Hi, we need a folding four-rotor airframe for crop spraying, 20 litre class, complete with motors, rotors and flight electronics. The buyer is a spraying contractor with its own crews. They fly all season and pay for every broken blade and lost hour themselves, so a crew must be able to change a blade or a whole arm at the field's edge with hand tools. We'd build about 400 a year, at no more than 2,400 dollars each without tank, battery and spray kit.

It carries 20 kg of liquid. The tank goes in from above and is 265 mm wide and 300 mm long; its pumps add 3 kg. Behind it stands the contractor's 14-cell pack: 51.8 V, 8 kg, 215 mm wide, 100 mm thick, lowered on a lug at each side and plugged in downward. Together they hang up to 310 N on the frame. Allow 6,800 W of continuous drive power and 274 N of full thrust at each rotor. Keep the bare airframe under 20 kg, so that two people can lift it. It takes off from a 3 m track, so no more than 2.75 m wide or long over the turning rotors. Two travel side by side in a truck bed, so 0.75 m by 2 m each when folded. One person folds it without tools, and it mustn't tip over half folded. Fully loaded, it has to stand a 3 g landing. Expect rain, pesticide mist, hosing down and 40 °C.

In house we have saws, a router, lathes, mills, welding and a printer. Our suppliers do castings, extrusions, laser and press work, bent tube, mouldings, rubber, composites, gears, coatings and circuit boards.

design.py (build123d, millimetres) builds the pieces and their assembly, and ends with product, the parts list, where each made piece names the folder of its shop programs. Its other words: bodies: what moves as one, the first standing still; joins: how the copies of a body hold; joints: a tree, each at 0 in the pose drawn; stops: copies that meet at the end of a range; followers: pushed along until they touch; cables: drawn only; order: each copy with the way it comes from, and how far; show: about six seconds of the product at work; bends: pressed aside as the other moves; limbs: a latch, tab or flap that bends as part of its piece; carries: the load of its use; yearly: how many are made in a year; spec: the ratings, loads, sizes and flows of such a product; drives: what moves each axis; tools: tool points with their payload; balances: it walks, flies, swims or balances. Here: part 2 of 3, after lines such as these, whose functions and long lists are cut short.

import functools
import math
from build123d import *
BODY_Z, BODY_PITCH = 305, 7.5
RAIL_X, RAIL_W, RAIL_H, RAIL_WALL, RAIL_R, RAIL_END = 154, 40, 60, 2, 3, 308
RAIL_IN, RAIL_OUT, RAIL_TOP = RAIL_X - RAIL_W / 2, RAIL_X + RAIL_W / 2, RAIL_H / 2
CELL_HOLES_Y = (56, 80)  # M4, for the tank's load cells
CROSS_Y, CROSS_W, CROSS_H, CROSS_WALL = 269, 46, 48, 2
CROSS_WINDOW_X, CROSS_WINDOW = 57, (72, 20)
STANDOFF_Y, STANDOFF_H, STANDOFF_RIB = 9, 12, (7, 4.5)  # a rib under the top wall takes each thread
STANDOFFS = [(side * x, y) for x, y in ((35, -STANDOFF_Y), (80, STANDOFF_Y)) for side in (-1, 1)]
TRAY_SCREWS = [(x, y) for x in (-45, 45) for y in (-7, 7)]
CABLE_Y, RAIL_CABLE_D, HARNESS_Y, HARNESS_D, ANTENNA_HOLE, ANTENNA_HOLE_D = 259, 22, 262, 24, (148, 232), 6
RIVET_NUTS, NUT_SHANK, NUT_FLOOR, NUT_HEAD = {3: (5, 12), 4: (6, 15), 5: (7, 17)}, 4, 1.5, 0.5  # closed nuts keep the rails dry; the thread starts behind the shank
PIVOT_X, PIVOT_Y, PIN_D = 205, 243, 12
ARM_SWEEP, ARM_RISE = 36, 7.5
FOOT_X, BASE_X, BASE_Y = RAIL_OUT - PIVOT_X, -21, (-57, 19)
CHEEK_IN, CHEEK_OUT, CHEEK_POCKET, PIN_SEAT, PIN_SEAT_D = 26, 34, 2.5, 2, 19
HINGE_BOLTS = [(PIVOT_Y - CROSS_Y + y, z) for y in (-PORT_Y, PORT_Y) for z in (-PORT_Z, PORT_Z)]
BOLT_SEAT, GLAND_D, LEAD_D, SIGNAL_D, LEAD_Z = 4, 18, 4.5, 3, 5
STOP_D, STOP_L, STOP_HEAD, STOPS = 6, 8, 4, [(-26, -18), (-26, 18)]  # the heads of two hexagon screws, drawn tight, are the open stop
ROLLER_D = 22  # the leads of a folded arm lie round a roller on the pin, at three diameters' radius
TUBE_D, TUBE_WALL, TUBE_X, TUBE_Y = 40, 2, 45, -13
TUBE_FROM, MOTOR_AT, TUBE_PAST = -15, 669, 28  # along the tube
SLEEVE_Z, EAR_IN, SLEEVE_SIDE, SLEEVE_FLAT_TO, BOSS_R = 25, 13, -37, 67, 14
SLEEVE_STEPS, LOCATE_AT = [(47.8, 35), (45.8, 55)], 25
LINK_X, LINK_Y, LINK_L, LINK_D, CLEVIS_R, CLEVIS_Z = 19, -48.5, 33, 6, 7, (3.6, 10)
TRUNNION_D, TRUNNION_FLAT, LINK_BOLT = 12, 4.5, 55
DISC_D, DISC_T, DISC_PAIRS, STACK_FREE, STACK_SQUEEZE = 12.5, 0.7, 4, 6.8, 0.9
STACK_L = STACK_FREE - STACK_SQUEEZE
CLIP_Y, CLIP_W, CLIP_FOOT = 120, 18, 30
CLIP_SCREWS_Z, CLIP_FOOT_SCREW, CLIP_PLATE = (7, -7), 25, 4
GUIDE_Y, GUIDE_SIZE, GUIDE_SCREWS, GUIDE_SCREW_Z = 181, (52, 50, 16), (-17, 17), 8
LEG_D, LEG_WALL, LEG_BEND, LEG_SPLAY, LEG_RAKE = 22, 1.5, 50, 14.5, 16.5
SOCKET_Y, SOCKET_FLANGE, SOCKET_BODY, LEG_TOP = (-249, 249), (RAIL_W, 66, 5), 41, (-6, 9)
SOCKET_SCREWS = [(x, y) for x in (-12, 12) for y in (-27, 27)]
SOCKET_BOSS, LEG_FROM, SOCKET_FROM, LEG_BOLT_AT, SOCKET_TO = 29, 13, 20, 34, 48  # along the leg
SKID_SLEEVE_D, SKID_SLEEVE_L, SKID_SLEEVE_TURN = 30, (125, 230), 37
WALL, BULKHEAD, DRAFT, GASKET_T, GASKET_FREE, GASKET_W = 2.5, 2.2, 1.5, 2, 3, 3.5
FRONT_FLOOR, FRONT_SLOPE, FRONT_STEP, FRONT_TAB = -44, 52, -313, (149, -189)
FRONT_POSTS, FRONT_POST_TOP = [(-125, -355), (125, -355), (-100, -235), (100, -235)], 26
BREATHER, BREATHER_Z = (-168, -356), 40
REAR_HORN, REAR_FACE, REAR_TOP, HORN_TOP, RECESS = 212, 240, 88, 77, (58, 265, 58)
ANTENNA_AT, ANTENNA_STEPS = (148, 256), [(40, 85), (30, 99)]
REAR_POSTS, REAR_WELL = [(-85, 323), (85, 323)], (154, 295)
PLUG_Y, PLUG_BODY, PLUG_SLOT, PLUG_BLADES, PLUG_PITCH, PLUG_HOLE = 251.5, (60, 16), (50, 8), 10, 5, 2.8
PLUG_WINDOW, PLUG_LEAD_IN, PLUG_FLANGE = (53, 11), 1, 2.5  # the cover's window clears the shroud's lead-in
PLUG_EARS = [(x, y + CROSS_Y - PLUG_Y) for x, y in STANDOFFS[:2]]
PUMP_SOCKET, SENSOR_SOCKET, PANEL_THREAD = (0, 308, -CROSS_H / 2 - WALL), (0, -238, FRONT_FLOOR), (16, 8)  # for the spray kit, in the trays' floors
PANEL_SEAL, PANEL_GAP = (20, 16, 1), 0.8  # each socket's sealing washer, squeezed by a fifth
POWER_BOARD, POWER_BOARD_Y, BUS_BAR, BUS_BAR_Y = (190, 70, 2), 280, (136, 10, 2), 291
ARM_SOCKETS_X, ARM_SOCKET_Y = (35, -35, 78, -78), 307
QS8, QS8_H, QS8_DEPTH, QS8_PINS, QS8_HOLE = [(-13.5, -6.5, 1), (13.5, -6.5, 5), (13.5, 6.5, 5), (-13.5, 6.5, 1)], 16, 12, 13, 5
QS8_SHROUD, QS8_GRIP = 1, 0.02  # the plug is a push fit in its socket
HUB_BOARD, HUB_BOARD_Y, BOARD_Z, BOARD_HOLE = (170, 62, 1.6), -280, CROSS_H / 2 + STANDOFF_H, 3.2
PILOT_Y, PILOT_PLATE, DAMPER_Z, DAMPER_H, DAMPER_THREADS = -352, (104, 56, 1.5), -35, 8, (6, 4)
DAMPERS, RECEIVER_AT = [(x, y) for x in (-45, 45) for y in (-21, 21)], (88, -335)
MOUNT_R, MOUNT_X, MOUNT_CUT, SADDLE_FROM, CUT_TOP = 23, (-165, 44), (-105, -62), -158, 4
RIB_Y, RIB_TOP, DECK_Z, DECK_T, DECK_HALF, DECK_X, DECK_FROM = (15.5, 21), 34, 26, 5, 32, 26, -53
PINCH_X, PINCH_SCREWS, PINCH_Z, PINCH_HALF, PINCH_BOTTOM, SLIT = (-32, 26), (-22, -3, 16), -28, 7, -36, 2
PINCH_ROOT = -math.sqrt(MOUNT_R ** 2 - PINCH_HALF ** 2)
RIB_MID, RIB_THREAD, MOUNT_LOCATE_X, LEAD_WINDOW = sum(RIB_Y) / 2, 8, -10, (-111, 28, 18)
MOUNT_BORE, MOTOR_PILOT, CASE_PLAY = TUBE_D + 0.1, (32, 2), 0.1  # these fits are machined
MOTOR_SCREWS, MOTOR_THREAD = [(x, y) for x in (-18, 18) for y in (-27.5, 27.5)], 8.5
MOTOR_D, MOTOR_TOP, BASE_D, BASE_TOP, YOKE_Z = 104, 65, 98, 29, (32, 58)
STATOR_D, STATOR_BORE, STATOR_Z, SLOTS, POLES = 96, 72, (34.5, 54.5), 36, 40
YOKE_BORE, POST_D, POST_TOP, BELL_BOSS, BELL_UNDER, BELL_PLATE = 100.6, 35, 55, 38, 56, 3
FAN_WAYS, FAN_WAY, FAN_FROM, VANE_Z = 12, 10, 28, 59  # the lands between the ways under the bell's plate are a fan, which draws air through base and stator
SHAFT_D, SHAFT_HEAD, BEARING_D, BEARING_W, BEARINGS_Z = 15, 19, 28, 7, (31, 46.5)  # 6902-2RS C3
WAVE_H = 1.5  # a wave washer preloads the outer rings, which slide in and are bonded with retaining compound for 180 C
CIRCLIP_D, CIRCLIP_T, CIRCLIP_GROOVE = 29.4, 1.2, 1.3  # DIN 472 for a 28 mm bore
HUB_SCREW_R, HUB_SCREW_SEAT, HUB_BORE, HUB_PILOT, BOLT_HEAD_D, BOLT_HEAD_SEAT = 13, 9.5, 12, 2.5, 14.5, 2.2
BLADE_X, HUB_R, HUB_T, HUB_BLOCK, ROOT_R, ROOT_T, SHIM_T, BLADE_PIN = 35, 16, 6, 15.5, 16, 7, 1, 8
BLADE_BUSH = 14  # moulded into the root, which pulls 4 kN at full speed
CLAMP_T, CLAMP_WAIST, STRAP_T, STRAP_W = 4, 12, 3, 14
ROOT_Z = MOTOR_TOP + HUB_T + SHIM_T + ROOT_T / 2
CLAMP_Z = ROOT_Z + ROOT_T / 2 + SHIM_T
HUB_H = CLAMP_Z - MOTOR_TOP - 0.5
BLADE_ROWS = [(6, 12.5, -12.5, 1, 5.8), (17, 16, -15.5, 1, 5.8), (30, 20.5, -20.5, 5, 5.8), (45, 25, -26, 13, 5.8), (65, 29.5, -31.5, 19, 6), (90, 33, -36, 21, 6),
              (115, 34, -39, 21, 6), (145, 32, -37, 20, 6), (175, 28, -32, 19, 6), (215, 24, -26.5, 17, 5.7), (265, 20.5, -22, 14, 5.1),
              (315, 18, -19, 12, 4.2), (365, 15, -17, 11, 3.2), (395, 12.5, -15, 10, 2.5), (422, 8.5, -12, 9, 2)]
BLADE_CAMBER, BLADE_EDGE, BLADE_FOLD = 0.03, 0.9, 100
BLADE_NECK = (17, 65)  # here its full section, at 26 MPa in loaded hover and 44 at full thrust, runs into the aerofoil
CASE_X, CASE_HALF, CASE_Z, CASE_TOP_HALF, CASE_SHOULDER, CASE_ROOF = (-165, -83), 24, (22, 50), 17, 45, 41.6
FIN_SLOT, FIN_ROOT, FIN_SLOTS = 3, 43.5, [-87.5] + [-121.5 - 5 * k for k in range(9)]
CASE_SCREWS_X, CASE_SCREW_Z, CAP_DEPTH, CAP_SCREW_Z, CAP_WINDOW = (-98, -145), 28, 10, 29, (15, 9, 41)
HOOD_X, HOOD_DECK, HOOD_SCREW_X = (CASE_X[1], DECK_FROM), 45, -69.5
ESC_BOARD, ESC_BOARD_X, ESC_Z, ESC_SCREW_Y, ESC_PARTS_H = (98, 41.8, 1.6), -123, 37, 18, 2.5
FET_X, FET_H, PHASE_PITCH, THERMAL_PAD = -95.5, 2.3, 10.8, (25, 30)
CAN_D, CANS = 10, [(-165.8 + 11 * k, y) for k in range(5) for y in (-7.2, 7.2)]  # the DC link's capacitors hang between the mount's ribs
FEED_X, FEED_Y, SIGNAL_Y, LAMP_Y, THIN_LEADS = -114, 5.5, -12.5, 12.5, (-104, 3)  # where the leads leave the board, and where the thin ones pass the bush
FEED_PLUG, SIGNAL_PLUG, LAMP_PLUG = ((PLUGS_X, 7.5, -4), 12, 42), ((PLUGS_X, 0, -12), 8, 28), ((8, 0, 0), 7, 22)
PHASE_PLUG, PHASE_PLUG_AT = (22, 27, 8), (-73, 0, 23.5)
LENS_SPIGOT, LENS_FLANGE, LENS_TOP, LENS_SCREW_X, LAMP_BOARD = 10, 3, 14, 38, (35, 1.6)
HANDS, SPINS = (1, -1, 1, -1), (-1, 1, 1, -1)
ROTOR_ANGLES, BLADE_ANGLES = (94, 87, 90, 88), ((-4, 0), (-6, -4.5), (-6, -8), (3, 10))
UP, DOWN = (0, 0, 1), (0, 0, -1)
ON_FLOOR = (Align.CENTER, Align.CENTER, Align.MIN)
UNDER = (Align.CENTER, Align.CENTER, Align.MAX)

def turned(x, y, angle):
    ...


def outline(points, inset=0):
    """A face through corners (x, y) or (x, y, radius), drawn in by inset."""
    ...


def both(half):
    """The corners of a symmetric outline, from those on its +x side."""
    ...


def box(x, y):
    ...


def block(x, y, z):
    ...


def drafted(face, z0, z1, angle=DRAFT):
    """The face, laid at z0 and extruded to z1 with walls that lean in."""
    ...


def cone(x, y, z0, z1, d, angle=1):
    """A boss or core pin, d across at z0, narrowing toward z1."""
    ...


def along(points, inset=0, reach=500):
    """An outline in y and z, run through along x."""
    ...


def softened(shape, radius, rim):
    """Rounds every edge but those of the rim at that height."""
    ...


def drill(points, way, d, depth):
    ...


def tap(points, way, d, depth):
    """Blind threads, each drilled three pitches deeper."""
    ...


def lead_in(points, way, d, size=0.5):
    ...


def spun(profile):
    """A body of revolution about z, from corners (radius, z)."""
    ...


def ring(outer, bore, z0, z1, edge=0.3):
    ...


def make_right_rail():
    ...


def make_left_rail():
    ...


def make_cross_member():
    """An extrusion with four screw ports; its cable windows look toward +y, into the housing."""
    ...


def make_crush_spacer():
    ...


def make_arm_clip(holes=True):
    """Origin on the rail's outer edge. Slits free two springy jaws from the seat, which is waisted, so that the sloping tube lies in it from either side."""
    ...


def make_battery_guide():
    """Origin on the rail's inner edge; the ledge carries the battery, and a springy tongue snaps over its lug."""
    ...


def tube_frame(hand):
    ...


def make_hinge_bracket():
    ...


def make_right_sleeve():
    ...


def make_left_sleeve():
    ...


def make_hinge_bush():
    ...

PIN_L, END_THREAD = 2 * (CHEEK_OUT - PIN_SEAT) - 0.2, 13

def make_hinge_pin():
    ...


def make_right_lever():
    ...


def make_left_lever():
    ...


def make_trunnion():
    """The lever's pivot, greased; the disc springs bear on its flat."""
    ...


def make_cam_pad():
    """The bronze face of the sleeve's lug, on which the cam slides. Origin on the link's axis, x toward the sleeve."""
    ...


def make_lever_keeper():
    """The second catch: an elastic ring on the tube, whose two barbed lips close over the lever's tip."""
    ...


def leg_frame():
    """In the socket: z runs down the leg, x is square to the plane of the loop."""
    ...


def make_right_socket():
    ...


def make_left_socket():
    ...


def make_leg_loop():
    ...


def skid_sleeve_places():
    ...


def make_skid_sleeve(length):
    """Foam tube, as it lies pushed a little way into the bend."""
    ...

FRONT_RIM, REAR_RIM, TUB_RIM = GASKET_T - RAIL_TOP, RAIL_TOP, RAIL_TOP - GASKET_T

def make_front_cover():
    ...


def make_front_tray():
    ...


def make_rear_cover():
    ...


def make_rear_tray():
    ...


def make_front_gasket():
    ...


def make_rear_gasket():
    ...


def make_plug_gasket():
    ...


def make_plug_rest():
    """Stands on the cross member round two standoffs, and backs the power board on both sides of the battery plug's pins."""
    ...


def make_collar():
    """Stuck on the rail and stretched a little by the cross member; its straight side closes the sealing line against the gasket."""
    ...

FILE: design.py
def board(size, holes, pins=()):
    with BuildPart() as bare:
        with BuildSketch():
            RectangleRounded(size[0], size[1], 2)
            with Locations(holes):
                Circle(BOARD_HOLE / 2, mode=Mode.SUBTRACT)
            for places, d in pins:
                with Locations(places):
                    Circle(d / 2, mode=Mode.SUBTRACT)
        extrude(amount=size[2])
    return bare.part


POWER_HOLES = [(x, y + CROSS_Y - POWER_BOARD_Y) for x, y in STANDOFFS]
PLUG_HOLES = [((k - (PLUG_BLADES - 1) / 2) * PLUG_PITCH, PLUG_Y - POWER_BOARD_Y) for k in range(PLUG_BLADES)]
SOCKET_HOLES = [[(x + side * QS8_PINS / 2, ARM_SOCKET_Y - POWER_BOARD_Y) for side in (1, -1)] for x in ARM_SOCKETS_X]
HUB_HOLES = [(x, -y - CROSS_Y - HUB_BOARD_Y) for x, y in STANDOFFS]
ESC_HOLES = [(FET_X - ESC_BOARD_X, y) for y in (-ESC_SCREW_Y, ESC_SCREW_Y)]


def make_power_board():
    return board(POWER_BOARD, POWER_HOLES, [(PLUG_HOLES, PLUG_HOLE), ([pin for pins in SOCKET_HOLES for pin in pins], QS8_HOLE)])


def make_signal_board():
    return board(HUB_BOARD, HUB_HOLES)


def make_controller_board():
    return board(ESC_BOARD, ESC_HOLES)


def make_lamp_board():
    with BuildPart() as bare:
        Cylinder(LAMP_BOARD[0] / 2, LAMP_BOARD[1], align=ON_FLOOR)
    return bare.part


def make_bus_bar():
    with BuildPart() as bar:
        with BuildSketch():
            RectangleRounded(BUS_BAR[0], BUS_BAR[1], 2)
        extrude(amount=BUS_BAR[2])
    return bar.part


def make_avionics_plate():
    with BuildPart() as plate:
        with BuildSketch():
            RectangleRounded(PILOT_PLATE[0], PILOT_PLATE[1], 7)
            with Locations(DAMPERS):
                Circle(1.7, mode=Mode.SUBTRACT)
            with Locations((-17, 0), (17, 0)):
                RectangleRounded(24, 28, 4, mode=Mode.SUBTRACT)
        extrude(amount=PILOT_PLATE[2])
    return plate.part


# ---------------------------------------------------------------- power unit

def mount_section(stock=0):
    """The extrusion, in y and z: a ring for the 40 mm tube, pinch lugs with toes for a nozzle, two ribs and the motor's deck; stock is left on the fits."""
    with BuildSketch() as section:
        Circle(MOUNT_R)
        add(outline(both([(PINCH_HALF, -15), (PINCH_HALF, PINCH_BOTTOM + 3), (12, PINCH_BOTTOM + 3), (12, PINCH_BOTTOM)])))
        for side in (-1, 1):
            rib = [(RIB_Y[0], 8), (RIB_Y[1], 8), (RIB_Y[1], DECK_Z - DECK_T), (DECK_HALF, DECK_Z - DECK_T), (DECK_HALF, DECK_Z), (RIB_Y[1] + stock, DECK_Z), (RIB_Y[1] + stock, RIB_TOP), (RIB_Y[0], RIB_TOP)]
            add(outline([(side * y, z) for y, z in rib]))
        Circle(MOUNT_BORE / 2 - stock, mode=Mode.SUBTRACT)
    return section.sketch


def make_motor_mount():
    x0, x1 = MOUNT_X
    wide, ribs = (-40, 40), (-RIB_MID, RIB_MID)
    with BuildPart() as mount:
        extrude(Plane.YZ.offset(x0) * mount_section(), amount=x1 - x0, dir=(1, 0, 0))
        add([block((DECK_FROM, x1), wide, (DECK_Z, 40)), block(MOUNT_X, (-SLIT / 2, SLIT / 2), (-40, 0))], mode=Mode.SUBTRACT)
        for end, x in ((-1, x0 - 1), (1, x1 + 1)):
            for side in (-1, 1):
                wing = [(x, side * RIB_Y[1]), (end * DECK_X, side * RIB_Y[1], 5.5), (end * DECK_X, side * 40), (x, side * 40)]
                extrude(Pos(0, 0, 15) * outline(wing), amount=25, dir=UP, mode=Mode.SUBTRACT)
        add([block(x, wide, (-40, PINCH_ROOT)) for x in ((x0, PINCH_X[0]), (PINCH_X[1], x1))], mode=Mode.SUBTRACT)
        add([block(x, wide, (-40, CUT_TOP)) for x in (MOUNT_CUT, (x0, SADDLE_FROM))], mode=Mode.SUBTRACT)
        with BuildSketch(Plane((LEAD_WINDOW[0], 0, 10))):
            SlotOverall(*LEAD_WINDOW[1:])
        extrude(amount=20, mode=Mode.SUBTRACT)
        drill([(x, y, DECK_Z) for x, y in MOTOR_SCREWS], DOWN, 4.5, DECK_T)
        drill([(0, 0, DECK_Z)], DOWN, MOTOR_PILOT[0], MOTOR_PILOT[1] + 0.5)
        tap([(HOOD_SCREW_X, y, RIB_TOP) for y in ribs], DOWN, 3, RIB_THREAD)
        tap([(x0, y, CAP_SCREW_Z) for y in ribs], (1, 0, 0), 3, RIB_THREAD)
        drill([(x, -RIB_Y[1], CASE_SCREW_Z) for x in CASE_SCREWS_X], (0, 1, 0), 3, 2 * RIB_Y[1])
        drill([(LENS_SCREW_X, -MOUNT_R, 0)], (0, 1, 0), 3, 2 * MOUNT_R)
        drill([(MOUNT_LOCATE_X, 0, 0)], (0, 1, 0), 3, MOUNT_R)
        drill([(x, 0, PINCH_Z) for x in PINCH_SCREWS], (0, 1, 0), 4.5, PINCH_HALF)
        drill([(x, 0, PINCH_Z) for x in PINCH_SCREWS], (0, -1, 0), 4, PINCH_HALF)
    return mount.part


def motor_base_profile():
    pilot, lip, seat, bore = MOTOR_PILOT[0] / 2 - 0.05, BEARINGS_Z[1] + BEARING_W, STATOR_BORE / 2 - 0.02, BEARING_D / 2 + 0.01
    return [(BEARING_D / 2 + 0.4, DECK_Z - MOTOR_PILOT[1]), (pilot, DECK_Z - MOTOR_PILOT[1]), (pilot, DECK_Z), (BASE_D / 2 - 0.5, DECK_Z), (BASE_D / 2, DECK_Z + 0.5), (BASE_D / 2, BASE_TOP), (seat + 1.5, BASE_TOP),
            (seat + 1.5, STATOR_Z[0]), (seat, STATOR_Z[0]), (seat, POST_TOP - 0.8), (seat - 0.8, POST_TOP), (12, POST_TOP), (12, lip), (bore, lip), (bore, DECK_Z - 1.2)]


def make_motor_base():
    """Carries the stator outside and both bearings in one bore, between the lip that takes the thrust and a circlip; four spokes join the two."""
    with BuildPart() as base:
        add(spun(motor_base_profile()))
        drill([(0, 0, BEARINGS_Z[0])], DOWN, CIRCLIP_D, CIRCLIP_GROOVE)
        with BuildSketch() as vents:
            Circle(STATOR_BORE / 2 - 2.5)
            Circle(POST_D / 2, mode=Mode.SUBTRACT)
            for x, y in MOTOR_SCREWS[:2]:
                Rectangle(STATOR_BORE, 8, rotation=math.degrees(math.atan2(y, x)), mode=Mode.SUBTRACT)
            fillet(vents.vertices(), 3.5)
        extrude(amount=POST_TOP, mode=Mode.SUBTRACT)
        extrude(outline([(-BASE_D, -8), (-38.5, -8, 3.5), (-38.5, 8, 3.5), (-BASE_D, 8)]), amount=BASE_TOP, mode=Mode.SUBTRACT)  # way for the phase leads
        tap([(x, y, DECK_Z) for x, y in MOTOR_SCREWS], UP, 4, MOTOR_THREAD)
    return base.part


HUB_SCREWS = [turned(HUB_SCREW_R, 0, 45 + 90 * k) for k in range(4)]


def bell_profile():
    r, spigot, bore, lip = MOTOR_D / 2, YOKE_BORE / 2 - 0.02, SHAFT_D / 2, BEARINGS_Z[1] + BEARING_W
    return [(bore, lip), (SHAFT_HEAD / 2, lip), (SHAFT_HEAD / 2, BELL_UNDER), (spigot - 0.4, BELL_UNDER), (spigot, BELL_UNDER + 0.4), (spigot, YOKE_Z[1]), (r, YOKE_Z[1]),
            (r, MOTOR_TOP - 0.6), (r - 0.6, MOTOR_TOP), (bore + 0.4, MOTOR_TOP), (bore, MOTOR_TOP - 0.4)]


def make_motor_bell():
    with BuildPart() as bell:
        add(spun(bell_profile()))
        with BuildSketch(Plane.XY.offset(BELL_UNDER)) as room:
            Circle(STATOR_D / 2)
            Circle(BELL_BOSS / 2, mode=Mode.SUBTRACT)
        extrude(amount=VANE_Z - BELL_UNDER, mode=Mode.SUBTRACT)
        with BuildSketch(Plane.XY.offset(BELL_UNDER)):
            Circle(FAN_FROM)
            with PolarLocations(MOTOR_D / 2 - 10, FAN_WAYS):
                Rectangle(36, FAN_WAY)
            Circle(BELL_BOSS / 2, mode=Mode.SUBTRACT)
        extrude(amount=MOTOR_TOP - BELL_PLATE - BELL_UNDER, mode=Mode.SUBTRACT)
        drill([(x, y, MOTOR_TOP) for x, y in HUB_SCREWS], DOWN, 4, MOTOR_TOP - BELL_UNDER)
    return bell.part


SHAFT_END = BEARINGS_Z[0] + 0.3


def shaft_profile():
    r, head = SHAFT_D / 2 + 0.005, SHAFT_HEAD / 2 - 0.02
    return [(0, SHAFT_END), (r - 0.5, SHAFT_END), (r, SHAFT_END + 0.8), (r, BELL_UNDER - 2), (r + 0.01, BELL_UNDER - 1.5), (r + 0.01, MOTOR_TOP), (head, MOTOR_TOP), (head, MOTOR_TOP + 1.5), (head - 0.5, MOTOR_TOP + 2), (0, MOTOR_TOP + 2)]


def make_motor_shaft():
    with BuildPart() as shaft:
        add(spun(shaft_profile()))
        tap([(0, 0, SHAFT_END)], UP, 6, END_THREAD)
    return shaft.part


SPACER_Z = (BEARINGS_Z[0] + BEARING_W, BEARINGS_Z[1])


def inner_spacer_profile():
    return ring(18.5, SHAFT_D + 0.1, *SPACER_Z)


def outer_spacer_profile():
    return ring(BEARING_D - 0.1, 24.5, SPACER_Z[0] + WAVE_H, SPACER_Z[1])


def make_inner_spacer():
    with BuildPart() as spacer:
        add(spun(inner_spacer_profile()))
    return spacer.part


def make_outer_spacer():
    with BuildPart() as spacer:
        add(spun(outer_spacer_profile()))
    return spacer.part


BLADE_BOLTS = [(-BLADE_X, 0), (BLADE_X, 0)]


def make_propeller_hub():
    """Stands on the bell, centred by the shaft's head; its block stays 0.5 under the clamp plate, so that the nuts squeeze the roots."""
    with BuildPart() as hub:
        with BuildSketch():
            SlotCenterToCenter(2 * BLADE_X, 2 * HUB_R)
        extrude(amount=HUB_T)
        with BuildSketch():
            RectangleRounded(2 * HUB_BLOCK, 2 * HUB_R, 3)
        extrude(amount=HUB_H)
        drill([(0, 0, 0)], UP, SHAFT_HEAD, HUB_PILOT)
        drill([(x, y, 0) for x, y in BLADE_BOLTS], UP, BLADE_PIN, HUB_T)
        drill([(x, y, 0) for x, y in BLADE_BOLTS], UP, BOLT_HEAD_D, BOLT_HEAD_SEAT)
        lead_in([(x, y, BOLT_HEAD_SEAT) for x, y in BLADE_BOLTS], UP, BLADE_PIN, 0.3)
        drill([(x, y, 0) for x, y in HUB_SCREWS], UP, 4.5, HUB_H)
        drill([(x, y, HUB_H) for x, y in HUB_SCREWS], DOWN, 8, HUB_H - HUB_SCREW_SEAT)
        drill([(0, 0, 0)], UP, HUB_BORE, HUB_H)
    return hub.part


def blade_bolt_profile():
    """From the underside of its head: a knurled seat pressed into the hub, the blade's journal, and M6 for the lock nut."""
    seat, journal = HUB_T - BOLT_HEAD_SEAT, CLAMP_Z + CLAMP_T - 0.6 - MOTOR_TOP - BOLT_HEAD_SEAT
    r, top = BLADE_PIN / 2, journal + 13
    return [(0, -2), (6.7, -2), (7, -1.7), (7, 0), (r + 0.015, 0), (r + 0.015, seat - 0.3), (r - 0.025, seat), (r - 0.025, journal), (2.3, journal), (2.3, journal + 1.5), (3, journal + 2.2), (3, top - 0.7), (2.3, top), (0, top)]


def make_blade_bolt():
    with BuildPart() as bolt:
        add(spun(blade_bolt_profile()))
    return bolt.part


def make_clamp_plate():
    with BuildPart() as plate:
        with BuildSketch() as plan:
            Rectangle(2 * BLADE_X, 2 * CLAMP_WAIST)
            with Locations(BLADE_BOLTS):
                Circle(HUB_R)
            fillet(plan.vertices().filter_by_position(Axis.X, -BLADE_X, BLADE_X), 12)
            with Locations(BLADE_BOLTS):
                Circle(BLADE_PIN / 2, mode=Mode.SUBTRACT)
        extrude(amount=CLAMP_T)
    return plate.part


def make_hub_strap():
    with BuildPart() as strap:
        with BuildSketch():
            SlotCenterToCenter(2 * BLADE_X, STRAP_W)
            with Locations(BLADE_BOLTS):
                Circle(3.3, mode=Mode.SUBTRACT)
        extrude(amount=STRAP_T)
    return strap.part


def blade_line(row, u):
    """The point of the camber line at u (0 the leading edge, 1 the trailing edge), and half the thickness there."""
    x, lead, trail, pitch, thick = row
    foil = min(max(x - BLADE_NECK[0], 0) / (BLADE_NECK[1] - BLADE_NECK[0]), 1)
    y = lead + (trail - lead) * u
    camber = min(pitch / 9, 1) * BLADE_CAMBER * (lead - trail) * 4 * (u * (1 - u) - 0.17)
    t = min(max(u, 0), 1)
    wing, neck = 2.6 * math.sqrt(t) * (1 - t), math.sqrt(1 - (2 * t - 1) ** 6)
    return Vector(x, y, y * math.tan(math.radians(pitch)) + camber), (thick - BLADE_EDGE / 2) * (foil * wing + (1 - foil) * neck) / 2 + BLADE_EDGE / 2 * math.sqrt(t)


def make_blade(spin):
    """Origin on its bolt. A 36 x 19 inch blade; spin 1 turns anticlockwise, seen from above."""
    stations = [(1 - math.cos(math.pi * k / 9)) / 2 for k in range(10)]
    with BuildPart() as blade:
        sections = []
        for row in BLADE_ROWS:
            line = [blade_line(row, u) for u in stations]
            points = [p + (0, 0, h) for p, h in reversed(line)] + [p - (0, 0, h) for p, h in line[1:]]
            sections.append(Wire([Edge.make_spline(points, parameters=list(range(len(points)))), Edge.make_line(points[-1], points[0])]))
        add(Solid.make_loft(sections))
        add([cone(0, 0, 0, way * ROOT_T / 2, 2 * ROOT_R) for way in (-1, 1)])
        drill([(0, 0, ROOT_T / 2)], DOWN, BLADE_BUSH, ROOT_T)
    return blade.part if spin > 0 else mirror(blade.part, Plane.XZ)


def make_ccw_blade():
    return make_blade(1)


def make_cw_blade():
    return make_blade(-1)


CASE_OUTLINE = [(CASE_HALF, CASE_SHOULDER), (CASE_TOP_HALF, CASE_Z[1])]


def case_section(stock=0):
    inner = RIB_Y[1] + CASE_PLAY - stock
    return outline(both([(inner, CASE_ROOF - stock), (inner, CASE_Z[0]), (CASE_HALF, CASE_Z[0]), *((*p, 1.5) for p in CASE_OUTLINE)]))


def make_controller_case():
    """A channel over the mount's ribs, slotted across into cooling fins; two screws draw the board's transistors up against its roof."""
    with BuildPart() as case:
        extrude(Plane.YZ.offset(CASE_X[0]) * case_section(), amount=CASE_X[1] - CASE_X[0], dir=(1, 0, 0))
        with Locations([(x, 0, FIN_ROOT) for x in FIN_SLOTS]):
            Box(FIN_SLOT, 60, 20, align=ON_FLOOR, mode=Mode.SUBTRACT)
        drill([(x, -CASE_HALF, CASE_SCREW_Z) for x in CASE_SCREWS_X], (0, 1, 0), 3.4, 2 * CASE_HALF)
        drill([(ESC_BOARD_X + x, y, CASE_ROOF) for x, y in ESC_HOLES], UP, 3, CASE_Z[1] - CASE_ROOF)
    return case.part


CAP_SCREWS = [(-RIB_MID, CAP_SCREW_Z), (RIB_MID, CAP_SCREW_Z)]


def end_cap_body(inset=0):
    """Across the tube in x, up in y, away from the case in z."""
    with BuildSketch() as plan:
        add(outline(both([(CASE_HALF, 16, 3 - inset), *((*p, 3 - inset) for p in CASE_OUTLINE)]), inset))
        Circle(TUBE_D / 2 + 0.4 + inset, mode=Mode.SUBTRACT)
    with BuildPart() as body:
        add(drafted(plan.face(), 0, CAP_DEPTH - inset, 2))
        if not inset:
            fillet(body.edges().group_by(Axis.Z)[-1], 1.5)
        for x, y in CAP_SCREWS:
            add(cone(x, y, 0 if inset else 2, CAP_DEPTH, 6.4 + 1.8 * inset, -1), mode=Mode.SUBTRACT)
    return body.part


def window_seat():
    width, height, z = CAP_WINDOW
    with BuildPart() as seat:
        with BuildSketch(Plane((0, z, CAP_DEPTH))):
            RectangleRounded(width + 0.2, height + 0.2, 1.6)
        extrude(amount=-1)
    return seat.part


def make_end_cap():
    width, height, z = CAP_WINDOW
    with BuildPart() as cap:
        add(end_cap_body())
        add(end_cap_body(2), mode=Mode.SUBTRACT)
        drill([(x, y, 0) for x, y in CAP_SCREWS], UP, 3.4, 2)
        add(window_seat(), mode=Mode.SUBTRACT)
        with BuildSketch(Plane((0, z, CAP_DEPTH))):
            RectangleRounded(width - 3, height - 3, 1)
        extrude(amount=-2, mode=Mode.SUBTRACT)
    return cap.part


def make_status_window():
    with BuildPart() as window:
        with BuildSketch():
            RectangleRounded(CAP_WINDOW[0], CAP_WINDOW[1], 1.5)
        extrude(amount=1)
    return window.part


HOOD_SCREWS = [(HOOD_SCREW_X, -RIB_MID), (HOOD_SCREW_X, RIB_MID)]


def hood_body(inset=0):
    x0, x1 = HOOD_X
    low, top = CASE_Z
    edge = lambda shape: shape.solid() if inset else softened(shape, 1.2, low)
    upright = lambda x, half, z: drafted(outline(box(x, (-half, half)), inset), low, z - inset, 0.75)
    with BuildPart() as body:
        add(edge(upright(HOOD_X, CASE_HALF, HOOD_DECK)))
        add(edge(upright((x0 + 0.3, x0 + 8), CASE_HALF - 0.3, top + 5) & along(both([(CASE_HALF + 5, 0), (CASE_HALF + 5, CASE_SHOULDER - 5), CASE_OUTLINE[1]]), inset)))
        add(edge(upright((x1 - 14, x1 - 0.3), 15, top)))
    return body.part


def hood_room():
    x0, x1 = HOOD_X
    with BuildPart() as room:
        add(hood_body(2))
        add(drafted(outline(box((x0 - 3, x1 + 3), (-RIB_Y[1] - 0.5, RIB_Y[1] + 0.5))), CASE_Z[0], RIB_TOP, 0.75))
        add(drafted(outline(box((x0 - 3, x0 + 5), (-RIB_Y[1] - 0.4, RIB_Y[1] + 0.4))), CASE_Z[0], CASE_ROOF, 0.75))
        for x, y in HOOD_SCREWS:
            add(cone(x, y, HOOD_DECK, RIB_TOP, 7.8), mode=Mode.SUBTRACT)
    return room.part


def make_lead_hood():
    """Dams the potting toward the motor, and covers the plug of the phase leads."""
    with BuildPart() as hood:
        add(hood_body())
        add(hood_room(), mode=Mode.SUBTRACT)
        add([cone(x, y, RIB_TOP, HOOD_DECK, 3.7) for x, y in HOOD_SCREWS], mode=Mode.SUBTRACT)
    return hood.part


CAP_PLACE = Plane((CASE_X[0], 0, 0), x_dir=(0, -1, 0), z_dir=(-1, 0, 0)).location
ESC_TOP = ESC_Z + ESC_BOARD[2]


def make_potting():
    """Poured into the upturned case, cap and hood, 3 over the board; only the leads and the capacitors' vents stand out."""
    (length, width, _), half = ESC_BOARD, RIB_Y[1] + CASE_PLAY
    with BuildPart() as potting:
        add(hood_room())
        add(block(HOOD_X, (-CASE_HALF, CASE_HALF), (RIB_TOP, CASE_Z[1])), mode=Mode.INTERSECT)
        add(block(CASE_X, (-half, half), (RIB_TOP, CASE_ROOF)))
        add((CAP_PLACE * end_cap_body(2)) & block((CASE_X[0] - CAP_DEPTH, CASE_X[0]), (-CASE_HALF, CASE_HALF), (RIB_TOP, CASE_Z[1])))
        with BuildSketch(Plane((ESC_BOARD_X, 0, ESC_Z - ESC_PARTS_H))):
            RectangleRounded(length, width, 2)
        extrude(amount=ESC_BOARD[2] + 2 * ESC_PARTS_H, mode=Mode.SUBTRACT)
        with BuildSketch(Plane((FET_X, 0, ESC_TOP))):
            RectangleRounded(*THERMAL_PAD, 1)
        extrude(amount=CASE_ROOF - ESC_TOP, mode=Mode.SUBTRACT)
        drill([(ESC_BOARD_X + x, y, ESC_TOP) for x, y in ESC_HOLES], UP, 5, CASE_ROOF - ESC_TOP)
        leads = [(FEED_X, y) for y in (-FEED_Y, FEED_Y, SIGNAL_Y, LAMP_Y)] + [(FET_X, k * PHASE_PITCH) for k in (-1, 0, 1)]
        drill([(x, y, ESC_Z) for x, y in leads], DOWN, LEAD_D + 1.5, ESC_Z - RIB_TOP)
        with Locations([(x, y, ESC_Z) for x, y in CANS]):
            Box(CAN_D + 1.2, CAN_D + 0.6, ESC_Z - RIB_TOP, align=UNDER, mode=Mode.SUBTRACT)
    return potting.part


def lens_skin():
    with BuildPart() as skin:
        add(cone(0, 0, 0, LENS_FLANGE, 2 * MOUNT_R))
        dome = cone(0, 0, 0, LENS_TOP, 38, 3)
        add(dome.fillet(2.5, dome.edges().group_by(Axis.Z)[-1]))
        rib = drafted(outline([(*p, 0.8) for p in box((17, 20.3), (-2.2, 2.2))]), 1, LENS_TOP - 3, 3)
        with PolarLocations(0, 10):
            add(rib)
    return skin.part


def make_lamp_lens(holes=True):
    """Origin on the mount's end; the lamp board lies against the step inside."""
    with BuildPart() as lens:
        add(lens_skin())
        add(cone(0, 0, 0, -LENS_SPIGOT, TUBE_D - 0.1, 0.75))
        add([cone(0, 0, -LENS_SPIGOT, 0, LAMP_BOARD[0] + 0.6, 0.75), cone(0, 0, 0, LENS_TOP - 2, 33.5, 3)], mode=Mode.SUBTRACT)
        if holes:
            drill([(0, -MOUNT_R, LENS_SCREW_X - MOUNT_X[1])], (0, 1, 0), 3.2, 2 * MOUNT_R)
    return lens.part

# ---------------------------------------------------------------- bought parts

def make_arm_tube(roll):
    """Carbon tube in unit coordinates, supplied cut and drilled; roll is the angle of its hole at the sleeve."""
    with BuildPart() as tube:
        with BuildSketch(Plane.YZ.offset(TUBE_FROM - MOTOR_AT)):
            Circle(TUBE_D / 2)
            Circle(TUBE_D / 2 - TUBE_WALL, mode=Mode.SUBTRACT)
        extrude(amount=MOTOR_AT - TUBE_FROM + TUBE_PAST)
        with BuildSketch(Plane((LEAD_WINDOW[0], 0, 0))):
            SlotOverall(*LEAD_WINDOW[1:])
        extrude(amount=TUBE_D, mode=Mode.SUBTRACT)
        way = Vector(0, *turned(1, 0, roll))
        drill([Vector(LOCATE_AT - MOTOR_AT, 0, 0) - way * TUBE_D], way, 4.1, 2 * TUBE_D)
        drill([(MOUNT_LOCATE_X, 0, 0)], (0, 1, 0), 3.1, TUBE_D)
    return tube.part


def make_stator():
    z0, z1 = STATOR_Z
    with BuildPart() as stator:
        with BuildSketch(Plane.XY.offset(z0)):
            Circle(STATOR_BORE / 2 + 3)
            with PolarLocations(STATOR_D / 2 - 0.7, SLOTS):
                Rectangle(1.2, 6.8)
            with PolarLocations(STATOR_D / 2 - 5.5, SLOTS):
                Rectangle(9, 3)
            Circle(STATOR_BORE / 2, mode=Mode.SUBTRACT)
        extrude(amount=z1 - z0)
        coil = along([(*p, 2.5) for p in box((-3.1, 3.1), (z0 - 3.5, z1 + 3.5))], reach=3.4)
        with PolarLocations(STATOR_D / 2 - 5, SLOTS):
            add(coil)
    return stator.part


def make_magnet_ring():
    with BuildPart() as rotor:
        add(spun(ring(MOTOR_D - 0.6, YOKE_BORE, *YOKE_Z)))
        with BuildSketch(Plane.XY.offset(STATOR_Z[0])):
            with PolarLocations(YOKE_BORE / 2 - 0.7, POLES):
                Rectangle(2, 6.4)
        extrude(amount=STATOR_Z[1] - STATOR_Z[0])
    return rotor.part


def make_ring(outer, bore, height):
    with BuildPart() as part:
        with BuildSketch():
            Circle(outer / 2)
            if bore:
                Circle(bore / 2, mode=Mode.SUBTRACT)
        extrude(amount=height)
    return part.part


def make_blade_bush():
    return make_ring(BLADE_BUSH, BLADE_PIN + 0.05, ROOT_T)


def make_bearing_ring(outer, bore):
    with BuildPart() as race:
        add(spun([(*p, 0.3) for p in box((bore / 2, outer / 2), (0, BEARING_W))]))
    return race.part


def make_grommet(hole, bore):
    r, s = hole / 2 + 0.1, bore / 2
    with BuildPart() as grommet:
        add(spun([(s, 1), (r + 1, 1), (r + 1, 0), (r, 0), (r, -RAIL_WALL), (r + 0.6, -RAIL_WALL), (r, -RAIL_WALL - 1), (s, -RAIL_WALL - 1)]))
    return grommet.part


def make_oval_bush(length, width, depth):
    with BuildPart() as bush:
        with BuildSketch():
            SlotOverall(length + 0.3, width + 0.3)
            SlotOverall(length - 2, width - 2, mode=Mode.SUBTRACT)
        extrude(amount=-depth)
    return bush.part


def make_lead_bush():
    """Slit from each hole to the rim; squeezed in the window of mount and tube, it seals round the controller's four leads."""
    (x, length, width), depth = LEAD_WINDOW, 8
    with BuildPart() as bush:
        with BuildSketch():
            SlotOverall(length + 0.8, width + 0.8)
        extrude(amount=-depth)
        drill([(FEED_X - x, y, 0) for y in (-FEED_Y, FEED_Y)], DOWN, LEAD_D + 0.1, depth)
        for side, d in ((-1, SIGNAL_D), (1, 2)):
            drill([(THIN_LEADS[0] - x, side * THIN_LEADS[1], 0)], DOWN, d + 0.1, depth)
    return bush.part


def make_gland():
    """Slit from each hole to the rim; squeezed in the bracket, it grips and seals the arm's three leads."""
    with BuildPart() as gland:
        Cylinder(GLAND_D / 2 + 0.5, BASE_X - FOOT_X, align=ON_FLOOR)
        drill([(x, 0, 0) for x in (-LEAD_Z, LEAD_Z)], UP, LEAD_D + 0.1, BASE_X - FOOT_X)
        drill([(0, 0, 0)], UP, SIGNAL_D + 0.1, BASE_X - FOOT_X)
    return gland.part


def make_rivet_nut(d):
    r, length = RIVET_NUTS[d][0] / 2, RIVET_NUTS[d][1]
    with BuildPart() as nut:
        add(spun([(0, 0), (r + NUT_HEAD, 0), (r, NUT_HEAD), (r, length), (0, length)]))
        drill([(0, 0, 0)], UP, d, length - NUT_FLOOR)
        drill([(0, 0, 0)], UP, d + 0.4, NUT_SHANK)
    return nut.part


def make_circlip():
    with BuildPart() as clip:
        with BuildSketch():
            Circle(CIRCLIP_D / 2)
            Circle(CIRCLIP_D / 2 - 2.9, mode=Mode.SUBTRACT)
            with PolarLocations(CIRCLIP_D / 2 - 2.3, 2, -20, 80):
                Circle(1.9)
                Circle(1, mode=Mode.SUBTRACT)
            add(outline(box((0, CIRCLIP_D), (-2.6, 2.6))), mode=Mode.SUBTRACT)
        extrude(amount=-CIRCLIP_T)
    return clip.part


def make_stop_screw():
    with BuildPart() as screw:
        with BuildSketch():
            RegularPolygon(5, 6, major_radius=False)
        extrude(amount=STOP_HEAD)
        add(spun([(0, -STOP_L), (STOP_D / 2 - 0.6, -STOP_L), (STOP_D / 2, 0.6 - STOP_L), (STOP_D / 2, 0), (0, 0)]))
    return screw.part


def make_disc_springs():
    """Nested pairs that face each other in turn, as squeezed by the shut lever."""
    bore, r, pitch, pair = LINK_D / 2 + 0.1, DISC_D / 2, STACK_L / DISC_PAIRS, 2 * DISC_T
    with BuildPart() as stack:
        for k in range(0, DISC_PAIRS, 2):
            low, high = k * pitch, (k + 2) * pitch
            add(spun([(bore, low), (bore + 0.8, low), (r, low + pitch - pair), (r, high - pitch + pair), (bore + 0.8, high), (bore, high)]))
    return stack.part


def make_panel_socket():
    """Origin on the wall's outside; the M12 coupling, with its sealing cap, points to -z."""
    with BuildPart() as socket:
        with BuildSketch(Plane.XY.offset(-PANEL_GAP)):
            RegularPolygon(PANEL_SEAL[0] / 2, 6, major_radius=False)
        extrude(amount=-3)
        Cylinder(7, 11, align=UNDER)
        with Locations((0, 0, -PANEL_GAP)):
            Cylinder(PANEL_THREAD[0] / 2, PANEL_THREAD[1] + PANEL_GAP, align=ON_FLOOR)
    return socket.part


def make_panel_nut():
    with BuildPart() as nut:
        with BuildSketch():
            RegularPolygon(9.5, 6, major_radius=False)
            Circle(PANEL_THREAD[0] / 2, mode=Mode.SUBTRACT)
        extrude(amount=3)
    return nut.part


def make_insert():
    with BuildPart() as insert:
        add(spun(ring(4, 3, -4, 0, 0.2)))
    return insert.part


def make_cap_screw(d, length):
    head, key = {4: (7, 3), 5: (8.5, 4), 6: (10, 5)}[d]
    with BuildPart() as screw:
        add(spun([(0, -length), (0.4 * d, -length), (d / 2, 0.1 * d - length), (d / 2, 0), (head / 2, 0), (head / 2, 0.9 * d), (head / 2 - 0.1 * d, d), (0, d)]))
        with BuildSketch(Plane.XY.offset(d)):
            RegularPolygon(key / 2, 6, major_radius=False)
        extrude(amount=-0.55 * d, mode=Mode.SUBTRACT)
    return screw.part


def make_button_screw(d, length):
    head, height, key = {3: (5.7, 1.65, 2), 4: (7.6, 2.2, 2.5), 6: (10.5, 3.3, 4)}[d]
    with BuildPart() as screw:
        add(spun([(0, -length), (0.4 * d, -length), (d / 2, 0.1 * d - length), (d / 2, 0), (head / 2, 0), (head / 2, 0.15 * height), (0.43 * head, 0.55 * height, height), (0.25 * head, height), (0, height)]))
        with BuildSketch(Plane.XY.offset(height)):
            RegularPolygon(key / 2, 6, major_radius=False)
        extrude(amount=-0.6 * height, mode=Mode.SUBTRACT)
    return screw.part


def make_lock_nut(d):
    flats, body, height = {4: (7, 3.2, 5), 6: (10, 5.2, 7)}[d]
    with BuildPart() as nut:
        with BuildSketch():
            RegularPolygon(flats / 2, 6, major_radius=False)
        extrude(amount=body)
        add(cone(0, 0, body, height, 0.94 * flats, 18))
        drill([(0, 0, 0)], UP, d, height)
    return nut.part


def make_eye_bolt():
    with BuildPart() as bolt:
        Cylinder(CLEVIS_R, 2 * CLEVIS_Z[0] - 0.2)
        add(Solid.make_cylinder(LINK_D / 2, LINK_BOLT, Plane.YZ))
        drill([(0, 0, 5)], DOWN, LINK_D + 0.05, 10)
    return bolt.part


def make_rail_plug():
    with BuildPart() as plug:
        with BuildSketch():
            RectangleRounded(RAIL_W, RAIL_H, RAIL_R)
        extrude(amount=3)
        with BuildSketch():
            RectangleRounded(RAIL_W - 2 * RAIL_WALL + 0.06, RAIL_H - 2 * RAIL_WALL + 0.06, RAIL_R - RAIL_WALL)
            Rectangle(RAIL_W - 8, RAIL_H - 8, mode=Mode.SUBTRACT)
        extrude(amount=-10)
    return plug.part


def make_standoff():
    with BuildPart() as standoff:
        with BuildSketch():
            RegularPolygon(2.75, 6, major_radius=False)
        extrude(amount=STANDOFF_H)
        Cylinder(1.5, 5, align=UNDER)
        drill([(0, 0, STANDOFF_H)], DOWN, 3, 7)
    return standoff.part


def make_damper():
    with BuildPart() as damper:
        add(spun([(0, -DAMPER_THREADS[0]), (1.5, -DAMPER_THREADS[0]), (1.5, 0), (4, 0), (4, 1.5), (3.2, DAMPER_H / 2), (4, DAMPER_H - 1.5), (4, DAMPER_H), (0, DAMPER_H)]))
        drill([(0, 0, DAMPER_H)], DOWN, 3, DAMPER_THREADS[1])
    return damper.part


def make_module(length, width, height, radius=3):
    with BuildPart() as module:
        with BuildSketch():
            RectangleRounded(length, width, radius)
        extrude(amount=height)
        chamfer(module.edges().group_by(Axis.Z)[-1], min(1, height / 4))
    return module.part


PLUG_TOP = RECESS[2] - WALL - GASKET_T
PLUG_H = PLUG_TOP - BOARD_Z - POWER_BOARD[2]


def make_battery_plug():
    """The blades stand in a shroud, whose rim seals against the cover; the battery's floating socket goes down into it. Its flange is screwed to two standoffs."""
    with BuildPart() as plug:
        with BuildSketch():
            RectangleRounded(*PLUG_BODY, 2)
        extrude(amount=PLUG_H)
        with BuildSketch(Plane.XY.offset(PLUG_H)):
            RectangleRounded(*PLUG_SLOT, 1.5)
        extrude(amount=4 - PLUG_H, mode=Mode.SUBTRACT)
        chamfer(plug.faces().sort_by(Axis.Z)[-1].inner_wires()[0].edges(), PLUG_LEAD_IN)
        ear, back = PLUG_EARS[1]
        extrude(outline([(*p, 3) for p in box((-ear - 4, ear + 4), (1 - PLUG_BODY[1] / 2, back + 4))]), amount=PLUG_FLANGE)
        drill([(x, y, 0) for x, y in PLUG_EARS], UP, BOARD_HOLE, PLUG_FLANGE)
        with GridLocations(PLUG_PITCH, 0, PLUG_BLADES, 1):
            Box(1.5, PLUG_SLOT[1] - 4, PLUG_H - 0.5, align=ON_FLOOR)
    return plug.part


def make_arm_socket():
    with BuildPart() as socket:
        extrude(outline(QS8), amount=QS8_H)
        extrude(Pos(0, 0, QS8_H) * outline(QS8, QS8_SHROUD), amount=-QS8_DEPTH, mode=Mode.SUBTRACT)
    return socket.part


def make_arm_plug():
    with BuildPart() as plug:
        extrude(outline(QS8), amount=10)
        extrude(outline(QS8, QS8_SHROUD - QS8_GRIP), amount=-QS8_DEPTH)
    return plug.part


# ---------------------------------------------------------------- places

def facing(point, way):
    """The place of a screw whose head looks along way."""
    return Plane(point, z_dir=way).location


def unit_frame(tube):
    """Each mount is clamped with its motor upright over the tube."""
    frame = Plane(tube * Pos(MOTOR_AT, 0, 0))
    return Plane(frame.origin, x_dir=frame.x_dir, z_dir=frame.x_dir.cross(Vector(UP).cross(frame.x_dir))).location


BODY = Pos(0, 0, BODY_Z) * Rot(BODY_PITCH, 0, 0)
QUARTERS = [BODY * turn for turn in (Rot(0, 0, 0), Rot(0, 180, 0), Rot(180, 0, 0), Rot(0, 0, 180))]
HINGES = [quarter * Pos(PIVOT_X, -PIVOT_Y, 0) for quarter in QUARTERS]
ARMS = [hinge * Rot(0, 0, -ARM_SWEEP) for hinge in HINGES]
PINS = [hinge * Rot(90 - 90 * hand, 0, 0) for hinge, hand in zip(HINGES, HANDS)]
LINKS = [arm * Pos(LINK_X, LINK_Y, 0) for arm in ARMS]
LEVERS = [link * Pos(LINK_L, 0, 0) for link in LINKS]
TUBES = [arm * tube_frame(hand) for arm, hand in zip(ARMS, HANDS)]
UNITS = [unit_frame(tube) for tube in TUBES]
ROTORS = [unit * Rot(0, 0, angle) for unit, angle in zip(UNITS, ROTOR_ANGLES)]
BLADES = [rotor * Rot(0, 0, 180 * k) * Pos(BLADE_X, 0, ROOT_Z) * Rot(0, 0, angles[k]) for rotor, angles in zip(ROTORS, BLADE_ANGLES) for k in (0, 1)]
# The rear clips stand above the rails and take the front arms; the front clips hang below and take the rear arms.
CLIPS = [quarter * Rot(90 - 90 * hand, 0, 0) * Pos(RAIL_OUT, hand * CLIP_Y, RAIL_TOP) * Rot(90, 0, 0) for quarter, hand in zip(QUARTERS, HANDS)]
GUIDES = [BODY * Plane((side * RAIL_IN, GUIDE_Y, RAIL_TOP), x_dir=(0, -side, 0), z_dir=(-side, 0, 0)).location for side in (1, -1)]
SOCKETS = [BODY * Pos(side * RAIL_X, SOCKET_Y[end], -RAIL_TOP) * Rot(0, 0, 90 - 90 * side) for side in (1, -1) for end in (0, 1)]
SOCKET_LEGS = [leg_frame().location] * 2 + [Plane((LEG_TOP[0], -LEG_TOP[1], 0), x_dir=leg_frame().x_dir, z_dir=(leg_frame().z_dir.X, -leg_frame().z_dir.Y, leg_frame().z_dir.Z)).location] * 2
LEGS = [socket * leg for socket, leg in zip(SOCKETS, SOCKET_LEGS)]
LOOPS = [BODY * Plane((side * (RAIL_X + LEG_TOP[0]), 0, -RAIL_TOP), x_dir=(0, 1, 0), z_dir=(turned(1, 0, side * LEG_SPLAY)[0], 0, turned(1, 0, side * LEG_SPLAY)[1])).location for side in (1, -1)]
CROSSES = [BODY * Rot(0, 0, turn) * Pos(0, CROSS_Y, 0) for turn in (180, 0)]
CAPS = [unit * CAP_PLACE for unit in UNITS]
LENSES = [unit * Plane((MOUNT_X[1], 0, 0), x_dir=DOWN, z_dir=(1, 0, 0)).location for unit in UNITS]
ARM_SOCKETS = [BODY * Pos(x, ARM_SOCKET_Y, BOARD_Z) * Rot(180, 0, 0) for x in ARM_SOCKETS_X]
PILOT = BODY * Pos(0, PILOT_Y, DAMPER_Z)
ANTENNA, ANTENNA_PLUG = (22, 34), (4, 6)
ANTENNA_Z = ANTENNA_STEPS[1][1] - WALL - ANTENNA[1]


def tube_roll(k):
    side = Plane(UNITS[k].inverse() * TUBES[k]).y_dir
    return math.degrees(math.atan(side.Z / side.Y))


if __name__ == "__main__":
    spacer, bracket, bush, pin, trunnion, keeper, clip, guide = make_crush_spacer(), make_hinge_bracket(), make_hinge_bush(), make_hinge_pin(), make_trunnion(), make_lever_keeper(), make_arm_clip(), make_battery_guide()
    right_sleeve, left_sleeve, right_lever, left_lever, right_socket, left_socket = make_right_sleeve(), make_left_sleeve(), make_right_lever(), make_left_lever(), make_right_socket(), make_left_socket()
    cross_member, loop, bus_bar, cam_pad, potting = make_cross_member(), make_leg_loop(), make_bus_bar(), make_cam_pad(), make_potting()
    skid_sleeve, rear_skid_sleeve = (make_skid_sleeve(length) for length in SKID_SLEEVE_L)
    mount, base, bell, shaft, inner_spacer, outer_spacer = make_motor_mount(), make_motor_base(), make_motor_bell(), make_motor_shaft(), make_inner_spacer(), make_outer_spacer()
    hub, blade_bolt, clamp_plate, strap, ccw_blade, cw_blade = make_propeller_hub(), make_blade_bolt(), make_clamp_plate(), make_hub_strap(), make_ccw_blade(), make_cw_blade()
    case, cap, window, hood, lens, controller_board, lamp_board = make_controller_case(), make_end_cap(), make_status_window(), make_lead_hood(), make_lamp_lens(), make_controller_board(), make_lamp_board()
    right_tube, left_tube, stator, magnet_ring, eye_bolt, rail_plug = make_arm_tube(tube_roll(0)), make_arm_tube(tube_roll(1)), make_stator(), make_magnet_ring(), make_eye_bolt(), make_rail_plug()
    standoff, damper, arm_socket, arm_plug, antenna = make_standoff(), make_damper(), make_arm_socket(), make_arm_plug(), make_ring(ANTENNA[0], 0, ANTENNA[1])
    inner_ring, outer_ring, washer, shim = make_bearing_ring(19.2, SHAFT_D), make_bearing_ring(BEARING_D, 19.3), make_ring(18, 6.4, 1.6), make_ring(2 * ROOT_R, BLADE_PIN + 0.2, SHIM_T)
    spring_pin, stop_screw, circlip, insert, collar = make_ring(LINK_D + 0.04, 3.6, 2 * CLEVIS_Z[1]), make_stop_screw(), make_circlip(), make_insert(), make_collar()
    gland, antenna_grommet, harness_grommet = make_gland(), make_grommet(ANTENNA_HOLE_D, 2.2), make_grommet(HARNESS_D, 20)
    window_bush, lead_bush = make_oval_bush(*CROSS_WINDOW, 4), make_lead_bush()
    disc_springs, link_ring, roller = make_disc_springs(), make_ring(11.5, LINK_D - 0.04, 1.3), make_ring(ROLLER_D, PIN_D + 0.2, 2 * EAR_IN - 0.4)
    wave_washer, blade_bush, board_spacer = make_ring(27.6, 23, WAVE_H), make_blade_bush(), make_ring(5, 3.2, CASE_ROOF - ESC_TOP)
    panel_socket, panel_seal, panel_nut = make_panel_socket(), make_ring(*PANEL_SEAL), make_panel_nut()
    feed_plug, signal_plug, lamp_plug, antenna_plug = (make_ring(size[-2], 0, size[-1]) for size in (FEED_PLUG, SIGNAL_PLUG, LAMP_PLUG, ANTENNA_PLUG))
    m3_rivet_nut, m4_rivet_nut, m5_rivet_nut = (make_rivet_nut(d) for d in RIVET_NUTS)
    pad, phase_plug = make_module(*THERMAL_PAD, CASE_ROOF - ESC_TOP - FET_H, 1), make_module(*PHASE_PLUG, 1.5)
    m6x60, m5x16, m4x35, m4x16, m4x14, m4x12 = (make_cap_screw(*size) for size in ((6, 60), (5, 16), (4, 35), (4, 16), (4, 14), (4, 12)))
    m6x12, m4x16_button, m4x12_button, m4x6 = (make_button_screw(*size) for size in ((6, 12), (4, 16), (4, 12), (4, 6)))
    m3x16, m3x12, m3x10, m3x8, m3x6, m3x5 = (make_button_screw(3, length) for length in (16, 12, 10, 8, 6, 5))
    m6_nut, m4_nut = make_lock_nut(6), make_lock_nut(4)
    pin_top, sides = CHEEK_OUT - PIN_SEAT, (1, -1)
    assembly = Compound(children=[
        BODY * Pos(RAIL_X, 0, 0) * make_right_rail(),  # Right rail-1
        BODY * Pos(-RAIL_X, 0, 0) * make_left_rail(),  # Left rail-1
        *[at * cross_member for at in CROSSES],  # Cross member
        *[BODY * Plane((side * RAIL_IN, end * CROSS_Y, 0), x_dir=(0, -side * end, 0), z_dir=(-side, 0, 0)).location * collar for end in (-1, 1) for side in sides],  # Collar
        *[at * Plane((side * CROSS_WINDOW_X, CROSS_W / 2 + 1, 0), x_dir=(1, 0, 0), z_dir=(0, 1, 0)).location * window_bush for at in CROSSES for side in sides],  # Window bush
        *[at * facing((RAIL_IN, -HARNESS_Y, 0), (-1, 0, 0)) * harness_grommet for at in QUARTERS],  # Harness grommet
        *[at * Pos(RAIL_X, -RAIL_END, 0) * Rot(90, 0, 0) * rail_plug for at in QUARTERS],  # Rail plug
        *[at * facing((FOOT_X, y, z), (-1, 0, 0)) * spacer for at in HINGES for y, z in HINGE_BOLTS],  # Crush spacer
        *[at * bracket for at in HINGES],  # Hinge bracket
        *[at * facing((FOOT_X + BOLT_SEAT, y, z), (1, 0, 0)) * m6x60 for at in HINGES for y, z in HINGE_BOLTS],  # Hinge bolt
        *[at * facing((BASE_X, y, z), (1, 0, 0)) * stop_screw for at in HINGES for y, z in STOPS],  # Stop screw
        *[at * Plane((FOOT_X, PIVOT_Y - CABLE_Y, 0), x_dir=UP, z_dir=(1, 0, 0)).location * gland for at in HINGES],  # Cable gland
        *[BODY * Pos(side * ANTENNA_HOLE[0], ANTENNA_HOLE[1], RAIL_TOP) * antenna_grommet for side in sides],  # Antenna grommet
        *[at * Pos(0, 0, -pin_top) * pin for at in PINS],  # Hinge pin
        *[at * Pos(0, 0, 0.2 - EAR_IN) * roller for at in PINS],  # Cable roller
        *[at * Pos(0, 0, pin_top) * washer for at in PINS],  # Pin washer
        *[at * Pos(0, 0, pin_top + 1.6) * m6x12 for at in PINS],  # Pin screw
        *[at * Pos(0, 0, -CLEVIS_Z[1]) * spring_pin for at in LINKS],  # Link pin
        *[at * eye_bolt for at in LINKS],  # Latch link
        *[at * trunnion for at in LEVERS],  # Trunnion
        *[at * facing((-TRUNNION_D / 2 - STACK_SQUEEZE, 0, 0), (-1, 0, 0)) * link_ring for at in LEVERS],  # Link ring
        *[at * facing((TRUNNION_FLAT, 0, 0), (1, 0, 0)) * disc_springs for at in LEVERS],  # Disc springs
        *[at * facing((TRUNNION_FLAT + STACK_L, 0, 0), (1, 0, 0)) * m6_nut for at in LEVERS],  # Link nut
        *[at * right_lever for at in LEVERS[::2]],  # Right lever
        *[at * left_lever for at in LEVERS[1::2]],  # Left lever
        *[at * clip for at in CLIPS],  # Arm clip
        *[at * place * m4x16_button for at in CLIPS for place in [facing((-CLIP_FOOT_SCREW, CLIP_PLATE, 0), (0, 1, 0)), *(facing((CLIP_PLATE, z - RAIL_TOP, 0), (1, 0, 0)) for z in CLIP_SCREWS_Z)]],  # Clip screw
        *[at * guide for at in GUIDES],  # Battery guide
        *[at * Pos(x, GUIDE_SCREW_Z - RAIL_TOP, WALL) * m4x12_button for at in GUIDES for x in GUIDE_SCREWS],  # Guide screw
        *[at * Pos(x, y, 0) * m5_rivet_nut for at in SOCKETS for x, y in SOCKET_SCREWS],  # Socket rivet nut
        *[at * place * m4_rivet_nut for at in CLIPS for place in [facing((-CLIP_FOOT_SCREW, 0, 0), (0, -1, 0)), *(facing((0, z - RAIL_TOP, 0), (-1, 0, 0)) for z in CLIP_SCREWS_Z)]],  # Clip rivet nut
        *[at * facing((x, GUIDE_SCREW_Z - RAIL_TOP, 0), DOWN) * m4_rivet_nut for at in GUIDES for x in GUIDE_SCREWS],  # Guide rivet nut
        *[at * Pos(x, y, -CROSS_H / 2) * m4_rivet_nut for at in CROSSES for x, y in TRAY_SCREWS],  # Tray rivet nut
        *[BODY * facing((side * RAIL_X, y, RAIL_TOP), DOWN) * m4_rivet_nut for side in sides for y in CELL_HOLES_Y],  # Load cell rivet nut
        *[BODY * facing((side * x, y, RAIL_TOP), DOWN) * m3_rivet_nut for side in sides for x, y in (FRONT_TAB, REAR_WELL)],  # Cover rivet nut
        *[at * right_socket for at in SOCKETS[:2]],  # Right socket
        *[at * left_socket for at in SOCKETS[2:]],  # Left socket
        *[at * facing((x, y, -SOCKET_FLANGE[2]), DOWN) * m5x16 for at in SOCKETS for x, y in SOCKET_SCREWS],  # Socket screw
        *[at * loop for at in LOOPS],  # Leg loop
        *[at * facing((SOCKET_BOSS / 2, 0, LEG_BOLT_AT), (1, 0, 0)) * m4x35 for at in LEGS],  # Leg bolt
        *[at * facing((-SOCKET_BOSS / 2, 0, LEG_BOLT_AT), (-1, 0, 0)) * m4_nut for at in LEGS],  # Leg nut
        *[at * skid_sleeve_places()[0] * skid_sleeve for at in LOOPS],  # Skid sleeve
        *[at * skid_sleeve_places()[1] * rear_skid_sleeve for at in LOOPS],  # Rear skid sleeve
        BODY * make_front_cover(),  # Front cover-1
        BODY * make_front_tray(),  # Front tray-1
        BODY * Pos(0, 0, FRONT_RIM - GASKET_T) * make_front_gasket(),  # Front gasket-1
        BODY * make_rear_cover(),  # Rear cover-1
        BODY * make_rear_tray(),  # Rear tray-1
        BODY * Pos(0, 0, REAR_RIM - GASKET_FREE) * make_rear_gasket(),  # Rear gasket-1
        BODY * Pos(0, PLUG_Y, PLUG_TOP) * make_plug_gasket(),  # Plug gasket-1
        BODY * facing((*BREATHER, BREATHER_Z), DOWN) * make_ring(7.6, 0, 0.3),  # Vent membrane-1
        BODY * Pos(*PUMP_SOCKET) * panel_socket,  # Pump socket-1
        BODY * Pos(*SENSOR_SOCKET) * panel_socket,  # Sensor socket-1
        *[BODY * Pos(x, y, z - PANEL_GAP) * panel_seal for x, y, z in (SENSOR_SOCKET, PUMP_SOCKET)],  # Socket seal
        *[BODY * Pos(x, y, z + WALL) * panel_nut for x, y, z in (SENSOR_SOCKET, PUMP_SOCKET)],  # Panel nut
        *[at * facing((x, y, -CROSS_H / 2 - WALL), DOWN) * m4x12_button for at in CROSSES for x, y in TRAY_SCREWS],  # Tray screw
        *[BODY * facing((x, y, z), DOWN) * insert for posts, z in ((FRONT_POSTS, FRONT_POST_TOP), (REAR_POSTS, REAR_RIM)) for x, y in posts],  # Cover insert
        *[BODY * facing((x, y, z - WALL), DOWN) * m3x8 for posts, z in ((FRONT_POSTS, FRONT_POST_TOP), (REAR_POSTS, REAR_RIM)) for x, y in posts],  # Post screw
        *[BODY * Pos(side * x, y, RAIL_TOP + WALL) * m3x12 for x, y in (FRONT_TAB, REAR_WELL) for side in sides],  # Cover screw
        *[at * Pos(x, y, CROSS_H / 2) * standoff for at in CROSSES for x, y in STANDOFFS],  # Standoff
        BODY * Pos(0, HUB_BOARD_Y, BOARD_Z) * make_signal_board(),  # Signal board-1
        BODY * Pos(0, POWER_BOARD_Y, BOARD_Z) * make_power_board(),  # Power board-1
        *[at * Pos(x, y, BOARD_Z + size[2]) * m3x6 for at, size, posts in zip(CROSSES, (HUB_BOARD, POWER_BOARD), (STANDOFFS, STANDOFFS[2:])) for x, y in posts],  # Board screw
        *[BODY * Pos(x, PLUG_Y + y, BOARD_Z + POWER_BOARD[2] + PLUG_FLANGE) * m3x10 for x, y in PLUG_EARS],  # Plug screw
        BODY * Pos(0, PLUG_Y, CROSS_H / 2) * make_plug_rest(),  # Plug rest-1
        *[BODY * Pos(0, BUS_BAR_Y, z) * bus_bar for z in (BOARD_Z + POWER_BOARD[2], BOARD_Z - BUS_BAR[2])],  # Bus bar
